**Hand-over note: jar-shaped charcoal oven for roasting sweet potatoes**

I visited a wholesaler who supplies street-stall holders and small shops. They want a charcoal roasting oven in the shape of the traditional clay jar, with a lid, standing in a frame that rolls. Expect 1,000 a year.

**What it has to do**
- Roast at least eight sweet potatoes at once, each 30 to 65 mm thick and up to 450 g.
- Run for two hours at about 160 °C on one filling of charcoal briquettes.
- Hold its heat well, because the lid comes off every few minutes.
- Let the seller refuel while the potatoes stay in. Their syrup must not drip on the coals.
- Show the inside temperature, up to at least 250 °C, with the lid on.

**Size and handling**
- Fit a 650 mm square behind the stall, and stand no higher than 850 mm, so that a short person can reach in.
- Weigh no more than 50 kg empty; two people lift it into a van.
- Have a lid of 1 kg at most, for one hand.
- Roll over paving, park, and stay upright on a 10° slope when loaded.

**Surroundings**
- Outdoors, with rain, steam and soot. Whatever touches food must be fit for it.
- Customers queue close by, so a brief touch of the outside should not burn.

**Look and price**
- Buyers know these ovens by the urn shape, the terracotta colour and the dark binding round the neck. Keep all three.
- Middle of the market: cost matters, but it must last for years of daily use.

**The maker**
A metalworking and joinery shop with a small foundry. It has no clay and no kiln, and it doesn't sell products whose main body is bought in.

The designer's answer:

**What the brief fixes**

Ten places give a margin over eight. At 0.5 kg each, the potatoes add 5 kg. With fuel, the loaded oven weighs about 47 kg if the empty one weighs 40. The hard demands pull against each other: a heavy, heat-holding body, a 50 kg limit, a cool outside, and a fire that comes out past the food.

**Body and fire**

1. **The body is cast aluminium, 11 mm thick.** Clay is ruled out by the shop. The rest of the oven needs about 8 kg, so the body may weigh 42 kg.
   - Iron or steel of 42 kg stores 42 × 0.5 = 21 kJ/K. Aluminium of 32 kg stores 32 × 0.9 = 29 kJ/K, and doesn't rust.
   - An insulated double shell would be cooler outside. But an inner shell of 1.5 mm steel, about 13 kg, stores only 6 kJ/K.
   - I choose stored heat, at the price of a hot outside and of a guard that repeats the urn shape.

2. **The fire lifts out through the mouth.** A side door for a fire this wide would cut a large opening in the casting and need its own seal. The mouth is there anyway. The fire sits in a stainless basin 192 mm across, on a 15 mm firebrick that shields the floor. A funnelled ring in the jar's floor guides its foot in, 20 mm deep.

3. **The basin holds 3.5 litres above its grate.** That is π × 88.5² × 142 mm, or about 1.5 kg of briquettes. At 28 MJ/kg they give 42 MJ. I estimate the need for two hours at 30 MJ, still to be tested.

4. **Air comes in low and passes through the coals.** The inlet is 75 mm across (4,400 mm²). Eight 20 mm holes in the basin give 2,500 mm², and nineteen in the iron grate give 6,000 mm². On the way in, the basin's holes are the narrowest step. Pushing the loose lid aside opens the way out for the gas; when shut, it lets out only what leaks under its edge.

**Keeping the food out of the fire's way**

5. **Ten separate wire baskets hang round the mouth.** A one-piece carrier for the same circle would be about 396 mm across, and the mouth's ledge is only 287 mm wide inside. Single baskets pass it, and one potato can be served without moving the rest.

6. **They hook over an upturned lip cast inside the neck.** The hook drops into a gutter anywhere round the mouth, so there is no loose ring to unseat. Empty baskets leave a 222 mm clear circle; loaded ones swing in by less than 2° and leave about 213 mm. The basin passes with 10 mm a side. While the baskets hang, syrup falls outside its rim.

7. **Each basket has two loops and a cross wire.** The upper loop's bore is 73 mm, for a 65 mm potato. The gaps beside the cross wire are 23 mm, so a 30 mm one stays in. The wire is 3 mm: 5 N × 42 mm / 2.65 mm³ = 79 MPa, with the loaded basket swung in; weld-softened 304 yields at roughly 150 MPa at 200 °C.

8. **The basin's bail stands upright.** Its arch ends 39 mm below the jar's rim, where a gloved hand reaches it between the baskets.

**Lid, binding and dial**

9. **The lid is pine, 360 mm across and 12 mm thick.** With its handle it weighs about 0.65 kg. Four boards are glued edge to edge. A dovetailed batten across the grain keeps them flat and serves as the handle. It is glued over 70 mm of one board only, so the others can swell along it.

10. **The neck binding is a 4 mm blackened wire hoop.** Aluminium doesn't need binding; this is for the look. It must stay tight, though. The neck's 1,096 mm girth outgrows the steel by about 0.9 mm over 160 K, so seven disc springs sit under the M5 nut. I estimate 50 N cold and 180 N at most.

11. **A bimetal thermometer reads to 430 °C.** Its probe reaches 63 mm inside the wall, level with the food.

**A stand that carries a hot jar**

12. **The jar's foot bears right over the four castors.** Contact is 145 to 175 mm from the axis and the castor pads start at 147 mm, so the floor bars hardly bend. Glass-fibre tape, pressed to 2 mm, slows the heat on its way to the nylon wheels.

13. **An upper ring keeps the jar from sliding off.** It clears the wall by about 3 mm. An M5 screw ties the middle of the jar's floor to the long floor bar; without it the stand, about 3.5 kg, could drop off when two people lift the oven by the jar. The hot jar grows outward from the screw, so nothing binds. The screw's head is sunk under the firebrick, and two layers of the tape lie between floor and bar.

14. **The castors sit on a 180 mm radius.** The tipping edge is 180 × cos 45° = 127 mm out, or 104 mm with the wheels swivelled inward. With the loaded mass centre below 400 mm, tipping starts at atan(104/400) = 14°.

**Making it at 1,000 a year**

- **Jar:** sand-cast mouth down, parted at the belly, with three cores for the belly, the mouth and the neck's outside. The wall narrows both ways from the belly, which gives draft. The thermometer hole and the screw hole in the floor are drilled. Paint goes outside only and must stand 200 °C. A thousand a year is about four jars a working day; whether the small foundry can melt and core that many must be settled with the shop.
- **Basin:** spun from 1.2 mm stainless over a stepped mandrel, so its walls open toward the rim; holes drilled in a jig.
- **Grate:** sand-cast grey iron, with tapered holes that mould themselves.
- **Rings, hoop and loops:** rolled from stainless rod or wire. Closed ones are butt-welded.
- **Bars, posts and lugs:** sawn from stock; the long bar is drilled in the middle. **Pads:** laser-cut, with no press tool.
- **Basket stems and bail:** bent from wire and flat bar.
- **Lid:** planed, sawn and routed.
- **Bought:** castors (two braked), thermometer with washers and wing nut, firebrick, stove tape, disc springs, screws and nuts, gloves and warning sign.

**Order of assembly**

1. Weld bars, pads, posts and upper ring to the lower ring; polish.
2. Screw on the castors with all-metal lock nuts.
3. Stick on the tape and lower the jar in. Drop the screw through its floor, hold it with a long driver and tighten the lock nut from below.
4. Weld the lugs to the hoop, blacken it, spring it over the rim and tighten it cold.
5. Fit the thermometer from outside; clamp it from inside.
6. Lay in the brick. Weld the bail to the basin, add the grate and lower it in.
7. Weld the baskets and hang them clear of the probe.
8. Put glue on the boards' edges and on 70 mm of the handle, slide the boards on from both ends, clamp, and lay the lid on.

**Check against the brief**

| Target | Verdict |
|---|---|
| Eight potatoes, 30 to 65 mm, 450 g | **Missed** beyond about 180 mm long: ten, 73 mm bore, sized for 0.5 kg; longer ones meet the ledge above |
| Two hours at 160 °C on one filling | To be tested; 42 MJ against an estimated 30 MJ |
| Holds its heat | 29 kJ/K; recovery to be tested |
| Refuel with the food in | Met, with 10 mm a side |
| Syrup off the coals | Met while the baskets hang, outside the basin's rim. **Missed** when one is lifted out: to pass the ledge, its middle comes within 143 − 43 = 100 mm of the axis, so its 50 mm wide foot drips on the coals, which reach 90 mm out. Each basket needs a drip cup |
| Temperature shown to 250 °C | Met: 430 °C |
| 650 mm square, 850 mm high | Height met: 731 mm. Width 553 mm at the dial without the guard; to be checked with it |
| 50 kg empty | About 40 kg without the guard, which may add 10 kg; to be checked. A hold for two people isn't shown, as the rim stands out only 3 mm; handles must be drawn with the guard |
| Lid of 1 kg | Met: about 0.65 kg |
| Upright on 10° | Met as drawn: about 14°; to be worked out again with the guard |
| Rolls and parks | Four swivel castors, two braked; rolling over paving joints and brake hold on a slope to be tested |
| Outdoors, food-safe | Stainless baskets, no paint inside; lid life over steam to be tested |
| Brief touch doesn't burn | **Missed**: the outside runs at an estimated 150 to 185 °C |
| Urn, colour, binding | Met |
| Middle price, years of daily use | Not costed; to be done with the guard included. Life not shown: scaling of basin and grate, and rust on the zinc-plated castors, need a long run outdoors |

**Weak spots**

- The hot wall also loses more heat than clay would, so the oven burns more charcoal. A hot-surface sign for the stall and a pair of heat-proof gloves come in the box; the oven must stand away from the queue, and may be rolled only when cold. A ventilated guard with the urn's shape, colour and binding must cover the wall and the rim's side, yet leave two people a hold for lifting; how cool it stays has to be tested, and it adds weight and width.
- Lump charcoal is lighter: a filling of about 0.85 kg gives 24 MJ and needs one refill.
- At 180 N the hoop's ends see 180 × 7 / 6.28 = 200 MPa of bending plus 180 / 12.6 = 14 MPa of pull. That is above the roughly 150 MPa at which weld-softened 304 yields at 200 °C, so the ends may bend. If the hoop stays, its wire must be 5 mm thick: 180 × 7.5 / 12.3 + 180 / 19.6 = 119 MPa; to be tested hot. The nut must not be overtightened. Once the guard covers the neck and carries the binding, this hoop can be left out.
- The lid is only 5 mm wider than the rim and lies loose.
- Castor temperature, estimated at 65 °C without the heat that the jar's screw brings, is still to be measured.
- A 450 g potato, about 420 cm³, is at least 420 / 19.6 = 21 cm long if 50 mm thick. The baskets must hang lower, nearer the fire; the wholesaler must name the greatest length.

**To do next**

The model that follows has none of these changes; the first two hold up its release.

1. Draw the guard, with handles for two people, and measure it hot; redo weight and tipping.
2. Ask for the potato length; redraw the baskets, with drip cups.
3. Leave out the neck hoop once the guard carries the binding.

design.py (build123d, millimetres) builds the pieces and their assembly, and ends with product, the parts list, where each made piece names the folder of its shop programs. Its other words: bodies: what moves as one, the first standing still; joins: how the copies of a body hold; joints: a tree, each at 0 in the pose drawn; after: joints that move first; holds_by: the pair that keeps a setting, or hand, or load; loose: taken away before the rest moves; flexible: thin and springy; rolls: how it runs on the floor; order: each copy with the way it comes from, and how far; show: about six seconds of the product at work; along: threaded on before the wire is fixed; carries: the load of its use; yearly: how many are made in a year; spec: the ratings, loads, sizes and flows of such a product.

FILE: design.py
"""Charcoal jar oven for sweet potatoes, with a wooden lid and a castor stand."""
from math import asin, cos, degrees, radians, sin, sqrt, tan

from build123d import *


UP, DOWN = (Align.CENTER, Align.CENTER, Align.MIN), (Align.CENTER, Align.CENTER, Align.MAX)

# Castors, bought: 50 mm nylon wheel, plate 66 x 50 with M5 holes at 52 x 35
WHEEL_D, WHEEL_W, CASTOR_H, TRAIL = 50, 20, 70, 23
PLATE_L, PLATE_W, PLATE_R, CASTOR_T = 66, 50, 5, 2
HOLES_L, HOLES_W, M5_CLEAR, LOCK_NUT_H = 52, 35, 5.5, 5.1
RACE_D, RACE_H, KINGPIN_D, FORK_GAP, AXLE_D = 40, 8, 8, 23, 6
AXLE = (-TRAIL, 0, WHEEL_D / 2 - CASTOR_H)
PEDAL_PIN, PEDAL_PIN_D, PEDAL_L, PEDAL_W, PEDAL_DROP, PEDAL_SWING = (-33, 0, -14.5), 5, 38, 28, 5, 15
SWIVELS = (-3, 85, -3, 85)

# Stand
LEGS, FIRST_LEG = 4, -76
PAD_T = 3.04
LOWER_R, LOWER_ROD = 180, 8
UPPER_R, UPPER_ROD = 204, 10
POST_D, POST_L = 12, 48
SEAM, SEAM_ANGLE = 0.25, -123  # each ring's butt weld shows as a fine line
BAR_W, BAR_REACH = 20, LOWER_R - LOWER_ROD / 2 - 0.3  # flat floor bars cross from pad to pad; the ring is drawn shut round them
HEAT_PAD_L, HEAT_PAD_T = 30, 2  # stove tape on the bars, pressed down from 3 by the jar's foot, keeps its heat from the castors
PAD_Z = CASTOR_H + PAD_T
JAR_Z = PAD_Z + LOWER_ROD + HEAT_PAD_T
JAR_SCREW_L, SINK_D, SINK = 25, 11, 4  # an M5 screw ties the middle of the jar's floor to the long bar; its head is sunk under the firebrick

JAR_H, WALL, FOOT_FILLET = 613, 11, 6
NECK_R, NECK_Z, NECK_FILLET = 174.5, 554, 3
RIM_R, RIM_H, RIM_FILLET = 177.5, 19, 6
FOOT_R, FOOT_LEAN, FOOT_L = 179.5, 20, 116
RECESS_R, RECESS_H = 145, 2  # it stands on the edge of its foot, right over the castor pads
CURVES = [(1000, 13.5), (300, 28), (122, 54)]  # radius and angle of flank, belly and shoulder
DIAL_TILT = 19  # the thermometer sits where the belly leans back so far
DRAFT_D, DRAFT_Z = 75, 86
STEM_HOLE, BOSS_D, BOSS_DEPTH = 9, 40, WALL + 1  # flat seat for the thermometer's washers
LIP_R, LIP_TOP, LIP_CREST, LIP_LEAN = 150, 600, 3.5, 12  # a ledge with an upturned lip runs all round the mouth and takes the baskets' hooks
GUTTER_Z, NOSE_Z, LEDGE_ROOT_Z = 584, 579, 565
SEAT_R, SEAT_W, SEAT_Z, SEAT_LEAD, SEAT_FILLET = 78, 9, 46, 5, 2  # a funnelled ring on the floor holds the brick and the basin's foot

# Neck hoop: sprung over the rim, then drawn snug, cold, by an M5 screw through its two lugs; it is drawn HOOP_GRIP into the neck
HOOP_WIRE, HOOP_GAP, HOOP_TURN, HOOP_GRIP = 4, 20, 14, 0.2
HOOP_R, HOOP_Z = NECK_R + HOOP_WIRE / 2 - HOOP_GRIP, NECK_Z + 4
HOOP_OPEN = degrees(asin(HOOP_GAP / 2 / HOOP_R))  # half the angle between its ends
EYE_AF, EYE_L = 10, 5
HOOP_SCREW_L = 50  # long enough for a neck that is cast 3 mm too large
DISCS, DISC_D, DISC_BORE, DISC_T, DISC_H = 7, 10, 5.2, 0.4, 0.66

# Lid: four glued boards and a dovetailed batten; pushed aside, it opens the draft
LID_D, LID_T, BOARD_W, LID_EDGE = 360, 12, 90, 1
HANDLE_T, HANDLE_H, HANDLE_FLAT, HANDLE_END = 13, 23, 190, 1
DOVETAIL_H, DOVETAIL_ANGLE, DOVETAIL_PLAY = 5, 76, 0.2
GROOVE_W = HANDLE_T + DOVETAIL_PLAY

# Thermometer, bought: 52 mm dial, M8 stem
CASE_D, CASE_H, BEZEL_W, DIAL_Z, DIAL_T = 52, 12, 3, 7, 0.5
WINDOW_D, WINDOW_T, WINDOW_Z = 48, 1, 10.5
STEM_D, STEM_L, PROBE_D, PROBE_L = 8, 34, 5, 75
SCALE_SWEEP, SCALE_ZERO, SPINDLE_D = 270, 225, 2
FIBRE_T, WASHER_D, WASHER_T = 1.5, 24, 2

# Baskets
BASKETS, BASKET_WIRE, BASKET_BEND = 10, 3, 5.5
HOOK_FLARE, HOOK_TIP, UNHOOK = 25, 12, 24  # a basket lifts out along a line UNHOOK degrees toward the centre
LOOP_R, LOOP_DROP, SMALL_LOOP_R, BASKET_TAPER = 38, 150, 25, 11
BASKET_OUT = 5  # hangs it within 2 degrees of plumb, empty or loaded
SMALL_LOOP_DROP = LOOP_DROP + (LOOP_R - SMALL_LOOP_R) / tan(radians(BASKET_TAPER))
BASKET_DROP = SMALL_LOOP_DROP + 7  # the cross wire lies close under the small loop, so that a 25 mm potato stays in

# Fire basin on a round firebrick; it passes between the hanging baskets
BRICK_D, BRICK_T = 150, 15
BASIN_T, BASIN_BEND, BASIN_H, LEDGE_Z, FLANGE_R = 1.21, 4, 192, 40, 96  # 3.5 litres over the grate: 1.5 kg of charcoal briquettes, for two hours
BASIN = [(0, 0), (68, 0), (71, LEDGE_Z), (87, LEDGE_Z), (90, BASIN_H), (FLANGE_R, BASIN_H)]  # inside: radius, height
AIR_HOLES, AIR_D, AIR_Z = 8, 20, 22
GRATE_D, GRATE_T, GRATE_HOLE, GRATE_PITCH, GRATE_DRAFT = 164, 10, 20, 29, 3
GRATE_RINGS = (6, 12)  # holes in each ring round the middle one
BAIL_W, BAIL_T, BAIL_LAP = 15, 3, 35  # a flat strap, welded upright to the basin's wall
BAIL_KNEE, BAIL_LEAN, BAIL_BEND = 35, 9, 45  # its arch stands in the jar's mouth, where a gloved hand takes it


def wall_line(inset=0):
    """The wall from the foot to the neck, inset from its outside."""
    with BuildLine() as wall:
        edge = PolarLine(Vector(FOOT_R, 0) + Vector(-inset, 0).rotate(Axis.Z, -FOOT_LEAN), FOOT_L, 90 - FOOT_LEAN)
        for radius, angle in CURVES:
            edge = JernArc(edge @ 1, edge % 1, radius - inset, angle)
    return wall.wire()


BELLY = wall_line().edges().sort_by(Axis.Y)[2]
DIAL_SEAT = BELLY.arc_center + Vector(BELLY.radius, 0).rotate(Axis.Z, DIAL_TILT)
DIAL = Plane(Location((0, -DIAL_SEAT.X, DIAL_SEAT.Y), (90 - DIAL_TILT, 0, 0)))


def corners(sketch, *points):
    return [sketch.vertices().sort_by_distance(point)[0] for point in points]


def body_section(inset):
    """Half the section of all that lies within the wall's outside, or its inside."""
    wall, neck = wall_line(inset), NECK_R - inset
    with BuildSketch() as body:
        with BuildLine():
            add(wall)
            Polyline(wall @ 1, (0, (wall @ 1).Y), (0, (wall @ 0).Y), wall @ 0)
        make_face()
        Polygon((0, NECK_Z / 2), (neck, NECK_Z / 2), (neck, JAR_H), (0, JAR_H), align=None)
        split(bisect_by=Plane((0, inset, 0), z_dir=(0, 1, 0)))
        fillet(corners(body, (FOOT_R, 0)), FOOT_FILLET)
        fillet(corners(body, (neck, NECK_Z - inset)), NECK_FILLET)
    return body.sketch


def jar_outline():
    with BuildSketch() as outline:
        add(body_section(0))
        bead = [(RIM_R, JAR_H - RIM_H), (RIM_R, JAR_H)]
        Polygon((NECK_R, JAR_H - RIM_H - 2), *bead, (NECK_R, JAR_H), align=None)
        Polygon((0, 0), (RECESS_R, 0), (RECESS_R - 3 * RECESS_H, RECESS_H), (0, RECESS_H), align=None, mode=Mode.SUBTRACT)
        fillet(corners(outline, bead[0]), NECK_FILLET)
        fillet(corners(outline, bead[1]), RIM_FILLET)
    return outline.sketch


def make_jar(drilled=True):
    mouth, lean = NECK_R - WALL, radians(LIP_LEAN)
    apex = LIP_TOP - LIP_CREST + LIP_CREST / sin(lean)
    crest, nose, root = (LIP_R, apex), (LIP_R - (apex - NOSE_Z) * tan(lean), NOSE_Z), (mouth, LEDGE_ROOT_Z)
    gutter = [(mouth, GUTTER_Z), (LIP_R + (apex - GUTTER_Z) * tan(lean), GUTTER_Z)]
    seat = [(SEAT_R + SEAT_W + 1, WALL), (SEAT_R + SEAT_W, SEAT_Z), (SEAT_R + SEAT_LEAD, SEAT_Z), (SEAT_R + 1, SEAT_Z - 2 * SEAT_LEAD), (SEAT_R, WALL)]
    with BuildPart() as jar:
        with BuildSketch(Plane.XZ) as section:
            add(jar_outline())
            add(body_section(WALL), mode=Mode.SUBTRACT)
            Polygon(*gutter, crest, nose, root, align=None)
            Polygon(*seat, align=None)
            fillet(corners(section, nose, root), RIM_FILLET)
            fillet(corners(section, crest), LIP_CREST)
            fillet(corners(section, (mouth, JAR_H), *gutter, seat[0], seat[-1]), NECK_FILLET)
            fillet(corners(section, *seat[1:-1]), SEAT_FILLET)
        revolve(axis=Axis.Z)
        with BuildSketch(Plane.XZ.offset(SEAT_R + 2 * SEAT_W)):  # draft hole
            with Locations((0, DRAFT_Z)):
                Circle(DRAFT_D / 2)
        extrude(amount=FOOT_R, mode=Mode.SUBTRACT)
        with Locations(DIAL.offset(-BOSS_DEPTH)):
            Cylinder(BOSS_D / 2, WALL / 2, align=UP)
            if drilled:
                Cylinder(STEM_HOLE / 2, 3 * WALL, mode=Mode.SUBTRACT)
        if drilled:
            with Locations((0, 0, WALL)):  # for the screw that holds the stand
                Cylinder(SINK_D / 2, 2 * SINK, mode=Mode.SUBTRACT)
                Cylinder(M5_CLEAR / 2, 3 * WALL, mode=Mode.SUBTRACT)
    return jar.part


def ring(radius, rod, arc=360, seam=0):
    with BuildPart() as part:
        with BuildSketch(Plane.XZ):
            with Locations((radius, 0)):
                Circle(rod / 2)
        revolve(axis=Axis.Z, revolution_arc=arc)
        if seam:
            with Locations(Location((radius, 0, 0), (90, 0, 0))):
                Torus(rod / 2 + seam, 2 * seam, mode=Mode.SUBTRACT)
    return part.part


def floor_bar(length):
    with BuildPart() as part:
        Box(LOWER_ROD, BAR_W, length, align=UP)
    return part.part


def make_lower_ring():
    return ring(LOWER_R, LOWER_ROD, seam=SEAM)


def make_upper_ring():
    return ring(UPPER_R, UPPER_ROD, seam=SEAM)


def make_post():
    with BuildPart() as post:
        Cylinder(POST_D / 2, POST_L, align=UP)
    return post.part


def make_long_bar():
    with BuildPart() as bar:
        add(floor_bar(2 * BAR_REACH))
        with Locations(Location((0, 0, BAR_REACH), (0, 90, 0))):  # for the jar's screw
            Cylinder(M5_CLEAR / 2, 2 * LOWER_ROD, mode=Mode.SUBTRACT)
    return bar.part


def make_short_bar():
    return floor_bar(BAR_REACH - BAR_W / 2)


def bolt_plate():
    with BuildSketch() as plate:
        RectangleRounded(PLATE_L, PLATE_W, PLATE_R)
        with GridLocations(HOLES_L, HOLES_W, 2, 2):
            Circle(M5_CLEAR / 2, mode=Mode.SUBTRACT)
    return plate.sketch


def make_pad():
    with BuildPart() as pad:
        extrude(bolt_plate(), PAD_T)
    return pad.part


def make_hoop():
    return ring(HOOP_R, HOOP_WIRE, 360 - 2 * HOOP_OPEN)


def make_hoop_lug():
    with BuildPart() as lug:
        with BuildSketch():
            RegularPolygon(EYE_AF / 2, 6, major_radius=False)
            Circle(M5_CLEAR / 2, mode=Mode.SUBTRACT)
        extrude(amount=EYE_L)
    return lug.part


def dovetail(width):
    """Its section, hanging from the lid's top face."""
    neck = width / 2 - DOVETAIL_H / tan(radians(DOVETAIL_ANGLE))
    return [(-neck, 0), (-width / 2, -DOVETAIL_H), (width / 2, -DOVETAIL_H), (neck, 0)]


def lid_board(start):
    with BuildPart() as board:
        Cylinder(LID_D / 2, LID_T, align=DOWN, rotation=(0, 0, -90))
        fillet(board.edges().group_by(Axis.Z)[-1], LID_EDGE)
        with Locations((0, start + BOARD_W / 2)):
            Box(2 * LID_D, BOARD_W, LID_T, align=DOWN, mode=Mode.INTERSECT)
        with BuildSketch(Plane.XZ):
            Polygon(*dovetail(GROOVE_W), align=None)
        extrude(amount=LID_D, both=True, mode=Mode.SUBTRACT)
    return board.part


def make_inner_board():
    return lid_board(0)


def make_outer_board():
    return lid_board(BOARD_W)


HANDLE_TOP = [(LID_D / 2, HANDLE_END), (HANDLE_FLAT / 2, HANDLE_H), (-HANDLE_FLAT / 2, HANDLE_H), (-LID_D / 2, HANDLE_END)]


def make_handle():
    with BuildPart() as handle:
        with BuildSketch(Plane.YZ):
            Polygon(*HANDLE_TOP, (-LID_D / 2, 0), (LID_D / 2, 0), align=None)
        extrude(amount=HANDLE_T / 2, both=True)
        with BuildSketch(Plane.XZ):
            Polygon(*dovetail(HANDLE_T), align=None)
        extrude(amount=LID_D / 2, both=True)
    return handle.part


def basket_path():
    """From the hook's tip over the lip, down the inner side, across under the potato and up the outer side."""
    flare, taper = radians(HOOK_FLARE), radians(BASKET_TAPER)
    apex = BASKET_BEND / sin(flare)
    tip = BASKET_BEND / tan(flare) + HOOK_TIP

    def side(way, drop):
        return BASKET_OUT + way * (LOOP_R + BASKET_WIRE / cos(taper) - (drop - LOOP_DROP) * tan(taper)), -drop

    waist = side(-1, LOOP_DROP - 8)
    with BuildLine(Plane.XZ) as path:
        FilletPolyline((tip * sin(flare), apex - tip * cos(flare)), (0, apex), (waist[0], apex + waist[0] / tan(flare)), waist,
                       side(-1, BASKET_DROP), side(1, BASKET_DROP), side(1, LOOP_DROP - 4), radius=BASKET_BEND)
    return path.wire()


def make_basket_stem():
    path = basket_path()
    with BuildPart() as stem:
        with BuildSketch(Plane(path @ 0, z_dir=path % 0)):
            Circle(BASKET_WIRE / 2)
        sweep(path=path)
    return stem.part


def make_large_loop():
    return ring(LOOP_R, BASKET_WIRE)


def make_small_loop():
    return ring(SMALL_LOOP_R, BASKET_WIRE)


def basin_line():
    return FilletPolyline(*BASIN, radius=BASIN_BEND).wire()


def make_basin():
    inside = basin_line()
    with BuildPart() as basin:
        with BuildSketch(Plane.XZ):
            with BuildLine():
                add(inside)
                offset(amount=BASIN_T, side=Side.RIGHT)
            make_face()
        revolve(axis=Axis.Z)
        with PolarLocations(0, AIR_HOLES), Locations(Location((0, 0, AIR_Z), (0, 90, 0))):
            Cylinder(AIR_D / 2, FLANGE_R, align=UP, mode=Mode.SUBTRACT)
    return basin.part


def make_grate():
    lean = GRATE_T * tan(radians(GRATE_DRAFT))
    with BuildPart() as grate:
        Cone(GRATE_D / 2, GRATE_D / 2 - lean, GRATE_T, align=UP)
        with Locations((0, 0), *(at for k, holes in enumerate(GRATE_RINGS, 1) for at in PolarLocations(k * GRATE_PITCH, holes))):
            Cone(GRATE_HOLE / 2, GRATE_HOLE / 2 + lean, GRATE_T, align=UP, mode=Mode.SUBTRACT)
    return grate.part


def bail_path():
    """Up the basin's wall on the inside, over the arch and down again."""
    (low_r, low_z), (high_r, high_z) = BASIN[3:5]

    def on_wall(z):
        radius = low_r + (high_r - low_r) * (z - low_z) / (high_z - low_z)
        return sqrt(radius ** 2 - (BAIL_W / 2) ** 2) - BAIL_T / 2, z

    foot, knee = on_wall(BASIN_H - BAIL_LAP), on_wall(BASIN_H + BAIL_KNEE)
    apex = (0, knee[1] + knee[0] / tan(radians(BAIL_LEAN)))
    with BuildLine(Plane.YZ) as path:
        FilletPolyline(foot, knee, apex, (-knee[0], knee[1]), (-foot[0], foot[1]), radius=BAIL_BEND)
    return path.wire()


def make_bail():
    path = bail_path()
    with BuildPart() as bail:
        with BuildSketch(Plane(path @ 0, x_dir=(1, 0, 0), z_dir=path % 0)):
            Rectangle(BAIL_W, BAIL_T)
        sweep(path=path)
    return bail.part


# Bought parts

def make_heat_pad():
    with BuildPart() as pad:
        Box(HEAT_PAD_L, BAR_W, HEAT_PAD_T, align=UP)
    return pad.part


def make_centre_pad():
    with BuildPart() as pad:
        Box(BAR_W, BAR_W, HEAT_PAD_T, align=UP)
        Cylinder(M5_CLEAR / 2, 3 * HEAT_PAD_T, mode=Mode.SUBTRACT)
    return pad.part


def make_firebrick():
    with BuildPart() as brick:
        Cylinder(BRICK_D / 2, BRICK_T, align=UP)
    return brick.part


def make_thermometer_window():
    with BuildPart() as window:
        with Locations((0, 0, WINDOW_Z)):
            Cylinder(WINDOW_D / 2, WINDOW_T, align=UP)
    return window.part


def make_thermometer_case():
    with BuildPart() as case:
        Cylinder(CASE_D / 2, CASE_H, align=UP)
        fillet(case.edges().filter_by(GeomType.CIRCLE), BEZEL_W - 1)
        with Locations((0, 0, DIAL_Z)):
            Cylinder(CASE_D / 2 - BEZEL_W, CASE_H, align=UP, mode=Mode.SUBTRACT)
        add(make_thermometer_window(), mode=Mode.SUBTRACT)  # the bezel is crimped over it
        Cylinder(STEM_D / 2, STEM_L, align=DOWN)
        Cylinder(PROBE_D / 2, PROBE_L, align=DOWN)
        Cylinder(SPINDLE_D / 2 + 0.05, CASE_H, align=UP, mode=Mode.SUBTRACT)
    return case.part


def make_thermometer_dial():
    radius = CASE_D / 2 - BEZEL_W
    with BuildPart() as dial:
        with BuildSketch(Plane.XY.offset(DIAL_Z)):
            Circle(radius)
            Circle(SPINDLE_D, mode=Mode.SUBTRACT)
            for ticks, length in ((41, 2), (9, 4)):
                with PolarLocations(radius - 7, ticks, SCALE_ZERO - SCALE_SWEEP, SCALE_SWEEP, endpoint=True):
                    Rectangle(length, length / 5, mode=Mode.SUBTRACT)
        extrude(amount=DIAL_T)
    return dial.part


def make_thermometer_pointer():
    with BuildPart() as pointer:
        Cylinder(SPINDLE_D / 2, DIAL_Z + 2, align=UP)
        with BuildSketch(Plane.XY.offset(DIAL_Z + 2)):
            Polygon((-6, -1.3), (17, -0.3), (17, 0.3), (-6, 1.3), align=None, rotation=SCALE_ZERO)
            Circle(SPINDLE_D)
        extrude(amount=DIAL_T)
    return pointer.part


def make_castor_plate():
    crown = -CASTOR_T - RACE_H
    with BuildPart() as plate:
        extrude(bolt_plate(), -CASTOR_T)
        with Locations((0, 0, -CASTOR_T)):  # upper ball race and king pin
            Cone(0.46 * RACE_D, 0.36 * RACE_D, RACE_H / 2 - 0.1, align=DOWN)
            Cylinder(KINGPIN_D / 2, RACE_H + CASTOR_T + 1, align=DOWN)
        with Locations((0, 0, crown - CASTOR_T - 0.1)):  # riveted under the fork
            Cylinder(KINGPIN_D / 2 + 2, CASTOR_T, align=DOWN)
    return plate.part


def make_castor_fork(braked=False):
    crown, width = -CASTOR_T - RACE_H, FORK_GAP + 2 * CASTOR_T
    with BuildPart() as fork:
        with BuildSketch(Plane.YZ):  # bent sheet: a crown and two legs
            with Locations((0, crown - CASTOR_H)):
                RectangleRounded(width, 2 * CASTOR_H, 2.5 * CASTOR_T)
                RectangleRounded(FORK_GAP, 2 * (CASTOR_H - CASTOR_T), 1.5 * CASTOR_T, mode=Mode.SUBTRACT)
        extrude(amount=WHEEL_D, both=True)
        with BuildSketch(Plane.XZ) as side:
            back, low = (PEDAL_PIN[0] - 5 if braked else -TRAIL - 8), AXLE[2] - 7
            toes = [(-TRAIL - 8, low), (-TRAIL + 8, low), (RACE_D / 2, crown - RACE_H)]
            Polygon(*toes, (RACE_D / 2, crown), (back, crown), align=None)
            fillet(corners(side, *toes), AXLE_D)
        extrude(amount=width, both=True, mode=Mode.INTERSECT)
        with Locations((0, 0, crown)):  # lower ball race
            Cone(RACE_D / 2, 0.46 * RACE_D, RACE_H / 2, align=UP)
            Cylinder(KINGPIN_D / 2 + 0.1, 3 * RACE_H, mode=Mode.SUBTRACT)
        with Locations(Location(AXLE, (90, 0, 0))):
            Cylinder(AXLE_D / 2, width)
        for way in (-1, 1):
            cheek = Plane((-TRAIL, way * width / 2, AXLE[2]), (0, 0, 1), (0, way, 0))
            with BuildSketch(cheek):  # pressed rib
                Polygon((-5, -5.5), (26, -3), (26, 3), (-5, 5.5), align=None)
            extrude(amount=1)
            with BuildSketch(cheek):  # the axle's head and nut
                RegularPolygon(0.8 * AXLE_D, 6)
            extrude(amount=4)
        if braked:
            with Locations((-RACE_D / 2 - WHEEL_D / 2, 0, crown)):  # the crown is open above the pedal
                Box(WHEEL_D, FORK_GAP, 6 * CASTOR_T, mode=Mode.SUBTRACT)
            with Locations(Location(PEDAL_PIN, (90, 0, 0))):
                Cylinder(PEDAL_PIN_D / 2, width + 2)
    return fork.part


def make_castor_wheel():
    with BuildPart() as wheel:
        with Locations(Location(AXLE, (90, 0, 0))):
            Cylinder(WHEEL_D / 2, WHEEL_W)
            fillet(wheel.edges().filter_by(GeomType.CIRCLE), 4)
            with Locations((0, 0, WHEEL_W / 2), (0, 0, -WHEEL_W / 2)):
                Cylinder(WHEEL_D / 3, WHEEL_W / 3, mode=Mode.SUBTRACT)
            Cylinder(AXLE_D + 1, FORK_GAP - 0.4)
            Cylinder(AXLE_D / 2 + 0.1, FORK_GAP, mode=Mode.SUBTRACT)
    return wheel.part

def make_brake_pedal():
    width = FORK_GAP - 0.8
    with BuildPart() as pedal:
        with Locations(Location(PEDAL_PIN, (0, -degrees(asin(PEDAL_DROP / PEDAL_L)), 0))):
            Cylinder(PEDAL_PIN_D / 2 + 1.5, width, rotation=(90, 0, 0))
            with Locations((-PEDAL_L / 2, 0)):
                Box(PEDAL_L, width, CASTOR_T)
            with Locations((-0.7 * PEDAL_L, 0)):
                Box(0.6 * PEDAL_L, PEDAL_W, CASTOR_T)
            with Locations(*[(3 + 5 * k - PEDAL_L, 0, CASTOR_T / 2) for k in range(3)]):  # tread ribs
                Cylinder(1, PEDAL_W - 4, rotation=(90, 0, 0))
            Cylinder(PEDAL_PIN_D / 2 + 0.1, FORK_GAP, rotation=(90, 0, 0), mode=Mode.SUBTRACT)
    return pedal.part


def make_m5_screw(length):
    """ISO 7045 pan head with a cross recess."""
    with BuildPart() as screw:
        Cylinder(4.75, 3.7, align=UP)
        fillet(screw.edges().group_by(Axis.Z)[-1], 2)
        Cylinder(2.5, length, align=DOWN)
        with Locations(Location((0, 0, 3.7)), Location((0, 0, 3.7), (0, 0, 90))):
            Box(4.8, 1, 2.2, align=DOWN, mode=Mode.SUBTRACT)
    return screw.part


def make_m5_nut(locking=False):
    """ISO 4032, or the all-metal ISO 7042 with its pinched crown."""
    height = 3.8 if locking else 4.7
    with BuildPart() as nut:
        Cylinder(4.62, height, align=UP)
        chamfer(nut.edges().filter_by(GeomType.CIRCLE), 0.55)
        with BuildSketch():
            RegularPolygon(4, 6, major_radius=False)
            Circle(2.5, mode=Mode.SUBTRACT)
        extrude(amount=height, mode=Mode.INTERSECT)
        if locking:
            with Locations((0, 0, height)):
                Cone(3.75, 3.2, LOCK_NUT_H - height, align=UP)
                Cylinder(2.5, LOCK_NUT_H, mode=Mode.SUBTRACT)
    return nut.part

def make_spring_washer():
    """DIN 2093 B 10, as it sits."""
    with BuildPart() as washer:
        with BuildSketch(Plane.XZ):
            Polygon((DISC_D / 2, 0), (DISC_D / 2, DISC_T), (DISC_BORE / 2, DISC_H), (DISC_BORE / 2, DISC_H - DISC_T), align=None)
        revolve(axis=Axis.Z)
    return washer.part


def make_m8_washer(thickness):
    with BuildPart() as washer:
        Cylinder(WASHER_D / 2, thickness, align=UP)
        Hole(4.2)
    return washer.part


def make_wing_nut():
    """DIN 315, M8."""
    with BuildPart() as nut:
        Cone(8, 6.4, 10.4, align=UP)
        with BuildSketch(Plane.XZ) as wings:
            Polygon((5, 2), (20, 14), (20, 20.8), (11, 20.8), (5, 10.4), align=None)
            fillet(corners(wings, (20, 14), (20, 20.8), (11, 20.8)), 3)
            mirror(about=Plane.YZ)
        extrude(amount=1.6, both=True)
        Hole(STEM_D / 2)
    return nut.part


# Where things stand
LEG_ANGLES = [FIRST_LEG + k * 360 / LEGS for k in range(LEGS)]
AT_PADS = [Rot(0, 0, a) * Pos(LOWER_R, 0, CASTOR_H) for a in LEG_ANGLES]
AT_FORKS = [Location(pad.position, (0, 0, a)) for pad, a in zip(AT_PADS, SWIVELS)]
AT_BOLTS = [pad * hole for pad in AT_PADS for hole in GridLocations(HOLES_L, HOLES_W, 2, 2)]
AT_JAR = Pos(0, 0, JAR_Z)
AT_HOOP = AT_JAR * Location((0, 0, HOOP_Z), (0, 0, HOOP_TURN - 90))
AT_CLAMP = AT_HOOP * Plane(((HOOP_R + HOOP_WIRE / 2) * cos(radians(HOOP_OPEN)) + EYE_AF / 2, 0, 0), (0, 0, 1), (0, 1, 0)).location
AT_DISCS = AT_CLAMP * Rot(180, 0, 0) * Pos(0, 0, HOOP_GAP / 2 + EYE_L)
AT_DIAL = AT_JAR * DIAL.location
AT_BOSS = AT_DIAL * Location((0, 0, -BOSS_DEPTH), (180, 0, 0))
AT_BASIN = AT_JAR * Pos(0, 0, WALL + BRICK_T + BASIN_T)
HOOK_Z = LIP_TOP + BASKET_WIRE / 2 - BASKET_BEND
AT_BASKETS = [AT_JAR * Rot(0, 0, k * 360 / BASKETS) * Pos(LIP_R, 0, HOOK_Z) for k in range(BASKETS)]
AT_LID = AT_JAR * Pos(0, 0, JAR_H + LID_T)

if __name__ == "__main__":
    pad, post, short_bar, lug = make_pad(), make_post(), make_short_bar(), make_hoop_lug()
    plate, fork, brake_fork, wheel, pedal = make_castor_plate(), make_castor_fork(), make_castor_fork(True), make_castor_wheel(), make_brake_pedal()
    screw, nut, disc, heat_pad = make_m5_screw(12), make_m5_nut(locking=True), make_spring_washer(), make_heat_pad()
    stem, large_loop, small_loop = make_basket_stem(), make_large_loop(), make_small_loop()
    inner_board, outer_board = make_inner_board(), make_outer_board()
    floor = Pos(0, 0, PAD_Z + LOWER_ROD / 2)
    assembly = Compound(children=[
        floor * Rot(0, 0, SEAM_ANGLE) * make_lower_ring(),  # Lower ring-1
        floor * Rot(0, 0, FIRST_LEG) * Location((-BAR_REACH, 0, 0), (0, 90, 0)) * make_long_bar(),  # Long bar-1
        *[floor * Rot(0, 0, a) * Location((BAR_W / 2, 0, 0), (0, 90, 0)) * short_bar for a in LEG_ANGLES[1::2]],  # Short bar
        *[at * pad for at in AT_PADS],  # Pad
        *[at * Pos(UPPER_R - LOWER_R, 0, PAD_T) * post for at in AT_PADS],  # Post
        Pos(0, 0, PAD_Z + POST_L + UPPER_ROD / 2) * Rot(0, 0, SEAM_ANGLE) * make_upper_ring(),  # Upper ring-1
        *[at * plate for at in AT_PADS[::2]],  # Castor plate
        *[at * fork for at in AT_FORKS[::2]],  # Castor fork
        *[at * wheel for at in AT_FORKS[::2]],  # Castor wheel
        *[at * plate for at in AT_PADS[1::2]],  # Brake castor plate
        *[at * brake_fork for at in AT_FORKS[1::2]],  # Brake castor fork
        *[at * wheel for at in AT_FORKS[1::2]],  # Brake castor wheel
        *[at * pedal for at in AT_FORKS[1::2]],  # Brake pedal
        *[at * Location((0, 0, -CASTOR_T), (180, 0, 0)) * screw for at in AT_BOLTS],  # Castor screw
        *[at * Pos(0, 0, PAD_T) * nut for at in AT_BOLTS],  # Castor nut
        *[Rot(0, 0, a) * Pos(RECESS_R + HEAT_PAD_L / 2, 0, JAR_Z - HEAT_PAD_T) * heat_pad for a in LEG_ANGLES],  # Heat pad
        *[Rot(0, 0, FIRST_LEG) * Pos(0, 0, JAR_Z + k * HEAT_PAD_T) * make_centre_pad() for k in (-1, 0)],  # Centre pad
        AT_JAR * make_jar(),  # Jar-1
        AT_JAR * Pos(0, 0, WALL - SINK) * make_m5_screw(JAR_SCREW_L),  # Jar screw-1
        Location((0, 0, PAD_Z), (180, 0, 0)) * nut,  # Jar nut-1
        AT_HOOP * Rot(0, 0, HOOP_OPEN) * make_hoop(),  # Hoop-1
        *[AT_CLAMP * Rot(a, 0, 0) * Pos(0, 0, HOOP_GAP / 2) * lug for a in (0, 180)],  # Hoop lug
        AT_CLAMP * Pos(0, 0, HOOP_GAP / 2 + EYE_L) * make_m5_screw(HOOP_SCREW_L),  # Hoop screw-1
        *[AT_DISCS * Location((0, 0, (k + k % 2) * DISC_H), (k % 2 * 180, 0, 0)) * disc for k in range(DISCS)],  # Spring washer
        AT_DISCS * Pos(0, 0, DISCS * DISC_H) * make_m5_nut(),  # Hoop nut-1
        AT_DIAL * make_thermometer_case(),  # Thermometer case-1
        AT_DIAL * make_thermometer_dial(),  # Thermometer dial-1
        AT_DIAL * make_thermometer_pointer(),  # Thermometer pointer-1
        AT_DIAL * make_thermometer_window(),  # Thermometer window-1
        AT_BOSS * make_m8_washer(FIBRE_T),  # Fibre washer-1
        AT_BOSS * Pos(0, 0, FIBRE_T) * make_m8_washer(WASHER_T),  # Steel washer-1
        AT_BOSS * Pos(0, 0, FIBRE_T + WASHER_T) * make_wing_nut(),  # Wing nut-1
        AT_JAR * Pos(0, 0, WALL) * make_firebrick(),  # Firebrick-1
        AT_BASIN * make_basin(),  # Basin-1
        AT_BASIN * Pos(0, 0, LEDGE_Z) * make_grate(),  # Grate-1
        AT_BASIN * make_bail(),  # Bail-1
        *[at * stem for at in AT_BASKETS],  # Basket stem
        *[at * Pos(BASKET_OUT, 0, -LOOP_DROP) * large_loop for at in AT_BASKETS],  # Large loop
        *[at * Pos(BASKET_OUT, 0, -SMALL_LOOP_DROP) * small_loop for at in AT_BASKETS],  # Small loop
        *[AT_LID * Rot(0, 0, a) * inner_board for a in (0, 180)],  # Inner board
        *[AT_LID * Rot(0, 0, a) * outer_board for a in (0, 180)],  # Outer board
        AT_LID * make_handle(),  # Handle-1
    ])


def copies(name, count):
    return [f"{name}-{k + 1}" for k in range(count)]


def point(at, *local):
    return list((at * Pos(*local)).position)


def way(at, *local):
    return list((at * Pos(*local)).position - at.position)


def made(name, material, finish, **more):
    return {name: {"folder": name.lower().replace(" ", "_"), "material": material, "finish": finish, **more}}


STAINLESS, ABOVE, BELOW = "stainless steel 304", [0, 0, 1], [0, 0, -1]
CASTOR = "swivel castor, 50 x 20 nylon, plate 66 x 50, 50 kg"
BRAKE_CASTOR = "swivel castor with brake, 50 x 20 nylon, plate 66 x 50, 50 kg"
THERMOMETER = "bimetal oven thermometer, 52 mm dial, 40 to 430 C, M8 stem 75 long"
ZINC = {"material": "zinc steel", "finish": "zinc steel"}
NYLON = {"material": "PA6", "finish": "#e0d6a4 plastic", "grams": 30}
LOCK_NUT = {"bought": "all-metal lock nut M5, ISO 7042, stainless, waxed", "material": STAINLESS, "finish": "stainless steel", "grams": 1.2,
            "threads": [{"male": False, "d": 5, "pitch": 0.8, "from": [0, 0, 0], "to": [0, 0, LOCK_NUT_H]}]}
CASTORS = [("Castor", 1), ("Brake castor", 1), ("Castor", 2), ("Brake castor", 2)]
BARS = ["Long bar-1", "Short bar-1", "Long bar-1", "Short bar-2"]  # the bar at each leg
BASKET_PARTS = list(zip(copies("Basket stem", BASKETS), copies("Large loop", BASKETS), copies("Small loop", BASKETS)))
UNHOOKS = [way(at, -sin(radians(UNHOOK)), 0, cos(radians(UNHOOK))) for at in AT_BASKETS]
LID = ["Outer board-1", "Inner board-1", "Inner board-2", "Outer board-2", "Handle-1"]
LID_AJAR, LID_OFF, BASKET_OUT_OF_JAR, BASKET_AWAY = 45, 370, 320, 800

product = {
    "name": "Jar oven for sweet potatoes",
    "yearly": 1000,
    "pieces": {
        **made("Jar", "aluminium A356", "#b4683c matt paint", inside="dark grey"),  # inside: the bare casting, sooted by its fire
        **made("Lower ring", STAINLESS, "polished steel"),
        **made("Upper ring", STAINLESS, "polished steel"),
        **made("Long bar", STAINLESS, "polished steel"),
        **made("Short bar", STAINLESS, "polished steel"),
        **made("Post", STAINLESS, "polished steel"),
        **made("Pad", STAINLESS, "polished steel"),
        **made("Hoop", STAINLESS, "blackened steel", flexible=True),
        **made("Hoop lug", STAINLESS, "stainless steel"),
        **made("Inner board", "pine", "pine"),
        **made("Outer board", "pine", "pine"),
        **made("Handle", "pine", "pine"),
        **made("Basket stem", STAINLESS, "stainless steel"),
        **made("Large loop", STAINLESS, "stainless steel"),
        **made("Small loop", STAINLESS, "stainless steel"),
        **made("Basin", STAINLESS, "stainless steel"),
        **made("Grate", "cast iron", "cast iron"),
        **made("Bail", STAINLESS, "stainless steel"),
        "Castor plate": {"bought": CASTOR, **ZINC, "grams": 75},
        "Castor fork": {"bought": CASTOR, **ZINC, "grams": 100},
        "Castor wheel": {"bought": CASTOR, **NYLON},
        "Brake castor plate": {"bought": BRAKE_CASTOR, **ZINC, "grams": 75},
        "Brake castor fork": {"bought": BRAKE_CASTOR, **ZINC, "grams": 110},
        "Brake castor wheel": {"bought": BRAKE_CASTOR, **NYLON},
        "Brake pedal": {"bought": BRAKE_CASTOR, **ZINC, "grams": 20},
        "Castor screw": {"bought": "ISO7045 M5x12", "finish": "stainless steel"},
        "Castor nut": {**LOCK_NUT},
        "Heat pad": {"bought": "self-adhesive glass-fibre stove tape 20 x 3, 550 C, 30 long", "material": "glass fibre", "finish": "black", "grams": 1},
        "Centre pad": {"bought": "self-adhesive glass-fibre stove tape 20 x 3, 550 C, 20 long, punched", "material": "glass fibre", "finish": "black", "grams": 0.6},
        "Jar screw": {"bought": f"ISO7045 M5x{JAR_SCREW_L}", "finish": "stainless steel"},
        "Jar nut": {**LOCK_NUT},
        "Hoop screw": {"bought": f"ISO7045 M5x{HOOP_SCREW_L}", "finish": "stainless steel"},
        "Spring washer": {"bought": "disc spring DIN 2093 B, 10 x 5.2 x 0.4, 209 N, stainless", "material": "stainless spring steel 301", "finish": "stainless steel",
                          "grams": 0.18, "flexible": True},
        "Hoop nut": {"bought": "ISO4032 M5", "finish": "stainless steel"},
        "Thermometer case": {"bought": THERMOMETER, "material": STAINLESS, "finish": "polished steel", "grams": 45,
                             "threads": [{"male": True, "d": STEM_D, "pitch": 1.25, "from": [0, 0, 0], "to": [0, 0, -STEM_L]}]},
        "Thermometer dial": {"bought": THERMOMETER, "material": "aluminium", "finish": "black paint", "grams": 2},
        "Thermometer pointer": {"bought": THERMOMETER, "material": "aluminium", "finish": "red paint", "grams": 0.3},
        "Thermometer window": {"bought": THERMOMETER, "material": "glass", "finish": "clear", "grams": 4.5},
        "Fibre washer": {"bought": "glass-fibre washer 8.4 x 24 x 1.5, 550 C", "material": "glass fibre", "finish": "white", "grams": 0.5},
        "Steel washer": {"bought": "large washer ISO7093 M8, 24 x 2, stainless", "material": STAINLESS, "finish": "stainless steel", "grams": 6},
        "Wing nut": {"bought": "DIN315 M8", "finish": "stainless steel"},
        "Firebrick": {"bought": "round firebrick (kiln shelf) 150 x 15", "material": "fireclay", "finish": "#cdb48a", "grams": 530},
    },
    "bodies": {
        "frame": ["Lower ring-1", "Jar-1"],
        "lid": LID,
        "pointer": ["Thermometer pointer-1"],
        "basin": ["Basin-1", "Bail-1", "Grate-1"],
        **{f"basket {k}": list(parts) for k, parts in enumerate(BASKET_PARTS, 1)},
        **{f"{part} {k}": [f"{kind} {part}-{n}"] for k, (kind, n) in enumerate(CASTORS, 1) for part in ("fork", "wheel")},
        **{f"pedal {n}": [f"Brake pedal-{n}"] for n in (1, 2)},
    },
    "joins": [
        *[[p, other, "weld"] for p, post in zip(copies("Pad", LEGS), copies("Post", LEGS)) for other in ("Lower ring-1", post)],
        *[[p, "Upper ring-1", "weld"] for p in copies("Post", LEGS)],
        *[[b, "Lower ring-1", "weld"] for b in ["Long bar-1", *copies("Short bar", 2)]],
        *[[b, "Long bar-1", "weld"] for b in copies("Short bar", 2)],
        *[[b, p, "weld"] for b, p in zip(BARS, copies("Pad", LEGS))],
        *[[lug, "Hoop-1", "weld"] for lug in copies("Hoop lug", 2)],
        ["Bail-1", "Basin-1", "weld"],
        # resistance welds at the crossings
        *[[loop, stem, "weld"] for stem, *loops in BASKET_PARTS for loop in loops],
        # resorcinol glue, for heat and steam; the handle is glued over 70 mm of one board, so that the rest can swell along its dovetail
        *[[a, b, "glue"] for a, b in zip(LID[:3], LID[1:4])],
        ["Handle-1", "Inner board-1", "glue"],
        ["Hoop-1", "Jar-1", "clamp"],
        *[[p, b, "glue"] for p, b in zip(copies("Heat pad", LEGS), BARS)],
        *[["Jar-1", p, "rests"] for p in copies("Heat pad", LEGS)],
        ["Centre pad-1", "Long bar-1", "glue"],
        ["Centre pad-2", "Centre pad-1", "glue"],
        ["Firebrick-1", "Jar-1", "rests"],
        ["Grate-1", "Basin-1", "rests"],
    ],
    "joints": [
        # the lid lies free: it slides or lifts off in any direction
        {"name": "lid", "type": "slide", "on": "frame", "moves": "lid", "at": point(AT_LID, 0, 0, 0), "axis": [0, 1, 0], "range": [0, LID_OFF], "loose": True},
        *[{"name": f"basket {k}", "type": "slide", "on": "frame", "moves": f"basket {k}", "at": point(at, 0, 0, 0), "axis": axis,
           "range": [0, BASKET_AWAY], "loose": True, "after": {"lid": LID_OFF}} for k, (at, axis) in enumerate(zip(AT_BASKETS, UNHOOKS), 1)],
        {"name": "pointer", "type": "hinge", "on": "frame", "moves": "pointer", "at": point(AT_DIAL, 0, 0, DIAL_Z), "axis": way(AT_DIAL, 0, 0, -1),
         "range": [0, SCALE_SWEEP], "holds_by": "load"},
        {"name": "basin", "type": "slide", "on": "frame", "moves": "basin", "at": point(AT_BASIN, 0, 0, 0), "axis": ABOVE, "range": [0, JAR_H], "loose": True,
         "after": {"lid": LID_OFF}},
        *[{"name": f"swivel {k}", "type": "hinge", "on": "frame", "moves": f"fork {k}", "at": point(at, 0, 0, 0), "axis": ABOVE} for k, at in enumerate(AT_FORKS, 1)],
        *[{"name": f"wheel {k}", "type": "hinge", "on": f"fork {k}", "moves": f"wheel {k}", "at": point(at, *AXLE), "axis": way(at, 0, 1, 0)} for k, at in enumerate(AT_FORKS, 1)],
        *[{"name": f"brake {n}", "type": "hinge", "on": f"fork {2 * n}", "moves": f"pedal {n}", "at": point(at, *PEDAL_PIN), "axis": way(at, 0, -1, 0),
           "range": [0, PEDAL_SWING], "holds_by": [f"Brake pedal-{n}", f"Brake castor fork-{n}"]} for n, at in enumerate(AT_FORKS[1::2], 1)],
    ],
    "order": [
        {"put": ["Lower ring-1"]},
        {"put": ["Long bar-1"], "from": ABOVE, "travel": 20},
        {"put": copies("Short bar", 2), "from": ABOVE, "travel": 20},
        {"put": copies("Pad", LEGS), "from": BELOW, "travel": 20},
        {"put": copies("Post", LEGS), "from": ABOVE, "travel": 20},
        {"put": ["Upper ring-1"], "from": ABOVE, "travel": 20},
        *[{"put": [f"{kind} {part}-{n}" for part in ("plate", "fork", "wheel")] + [f"Brake pedal-{n}"] * (kind != "Castor"), "from": BELOW, "travel": 30} for kind, n in CASTORS],
        *[{"put": [screw], "path": [[0, 0, -13], list(at.position - AT_PADS[k // 4].position), [0, 0, -CASTOR_H]]}
          for k, (screw, at) in enumerate(zip(copies("Castor screw", len(AT_BOLTS)), AT_BOLTS))],
        *[{"put": [nut], "path": [[0, 0, 12], way(at, 2 * PLATE_L, 0, 0)]} for nut, at in zip(copies("Castor nut", len(AT_BOLTS)), AT_BOLTS)],
        {"put": copies("Heat pad", LEGS), "from": ABOVE, "travel": 10},
        *[{"put": [p], "from": ABOVE, "travel": 10} for p in copies("Centre pad", 2)],
        {"put": ["Jar-1"], "from": ABOVE, "travel": 80},
        {"put": ["Jar screw-1"], "from": ABOVE, "travel": JAR_H},
        {"put": ["Jar nut-1"], "from": BELOW, "travel": 30},
        {"group": "hoop", "steps": [{"put": ["Hoop-1"]}, {"put": copies("Hoop lug", 2), "from": way(AT_HOOP, 1, 0, 0), "travel": 20}]},
        {"put": ["@hoop"], "from": ABOVE, "travel": 80},  # its ends are held 20 mm further apart to pass the rim
        {"put": ["Hoop screw-1"], "from": way(AT_CLAMP, 0, 0, 1), "travel": HOOP_SCREW_L + 5},
        *[{"put": [part], "from": way(AT_CLAMP, 0, 0, -1), "travel": 25} for part in (*copies("Spring washer", DISCS), "Hoop nut-1")],
        {"put": [f"Thermometer {part}-1" for part in ("case", "dial", "pointer", "window")], "from": way(AT_DIAL, 0, 0, 1), "travel": PROBE_L + 5},
        *[{"put": [part], "path": [way(AT_BOSS, 0, 0, NECK_R), [0, 0, JAR_H / 2]]} for part in ("Fibre washer-1", "Steel washer-1", "Wing nut-1")],
        {"put": ["Firebrick-1"], "from": ABOVE, "travel": JAR_H},
        {"group": "basin", "steps": [{"put": ["Basin-1"]}, {"put": ["Bail-1"], "from": ABOVE, "travel": BAIL_LAP + 5},
                                     {"put": ["Grate-1"], "path": [[0, 0, BASIN_H - LEDGE_Z + 5], [2 * FLANGE_R, 0, 0]]}]},
        {"put": ["@basin"], "from": ABOVE, "travel": JAR_H},
        *[step for k, (stem, large, small) in enumerate(BASKET_PARTS) for step in (
            {"group": f"basket {k + 1}", "steps": [{"put": [stem]}, *[{"put": [loop], "path": [[0, 0, rise], way(AT_BASKETS[k], 0, 90, 0)]} for loop, rise in ((small, 80), (large, 15))]]},
            {"put": [f"@basket {k + 1}"], "from": UNHOOKS[k], "travel": BASKET_OUT_OF_JAR})],
        # the boards are slid onto the handle from both ends, so that it lines them up while the glue sets
        {"group": "lid", "steps": [{"put": ["Handle-1"]}, *[{"put": [f"{kind} board-{n}"], "from": [0, side, 0], "travel": LID_D / 2 + 5}
                                                            for kind in ("Inner", "Outer") for n, side in ((1, 1), (2, -1))]]},
        {"put": ["@lid"], "from": ABOVE, "travel": 40},
    ],
    # it rolls in any direction, once the forks have swung behind it
    "rolls": {"along": [1, 0, 0], "wheels": [[f"wheel {k}", f"{kind} wheel-{n}"] for k, (kind, n) in enumerate(CASTORS, 1)]},
    "carries": [{"on": copies("Basket stem", BASKETS), "newtons": 50}, {"on": ["Grate-1"], "newtons": 15}],  # potatoes, charcoal
    "spec": {"size": [550, 555, 730], "grams": 40000, "hot": {"Grate-1": 650, "Basin-1": 450},
             "loads": [{"on": "Bail-1", "newtons": 40, "way": ABOVE}],  # the full basin, carried
             "flows": [{"of": "air", "bar": 0, "in": point(AT_JAR, 0, -200, DRAFT_Z), "out": point(AT_LID, 0, WALL + 10 - NECK_R, -LID_T / 2),
                        "open": {"lid": LID_AJAR}, "bore": 20}]},
    "show": [
        {"move": {f"swivel {k}": -a for k, a in enumerate(SWIVELS, 1)}, "seconds": 0.4},
        {"move": {"roll": 200}, "seconds": 0.7},
        {"move": {"brake 1": PEDAL_SWING, "brake 2": PEDAL_SWING}, "seconds": 0.3},
        {"move": {"lid": LID_OFF}, "seconds": 0.6},
        {"move": {"basin": JAR_H}, "seconds": 0.8},
        {"move": {"basin": 0}, "seconds": 0.8},
        {"move": {"basket 1": BASKET_OUT_OF_JAR}, "seconds": 0.7},
        {"move": {"basket 1": 0}, "seconds": 0.7},
        {"move": {"lid": LID_AJAR}, "seconds": 0.6},
        {"move": {"pointer": 90}, "seconds": 0.8},  # about 170 C
    ],
}
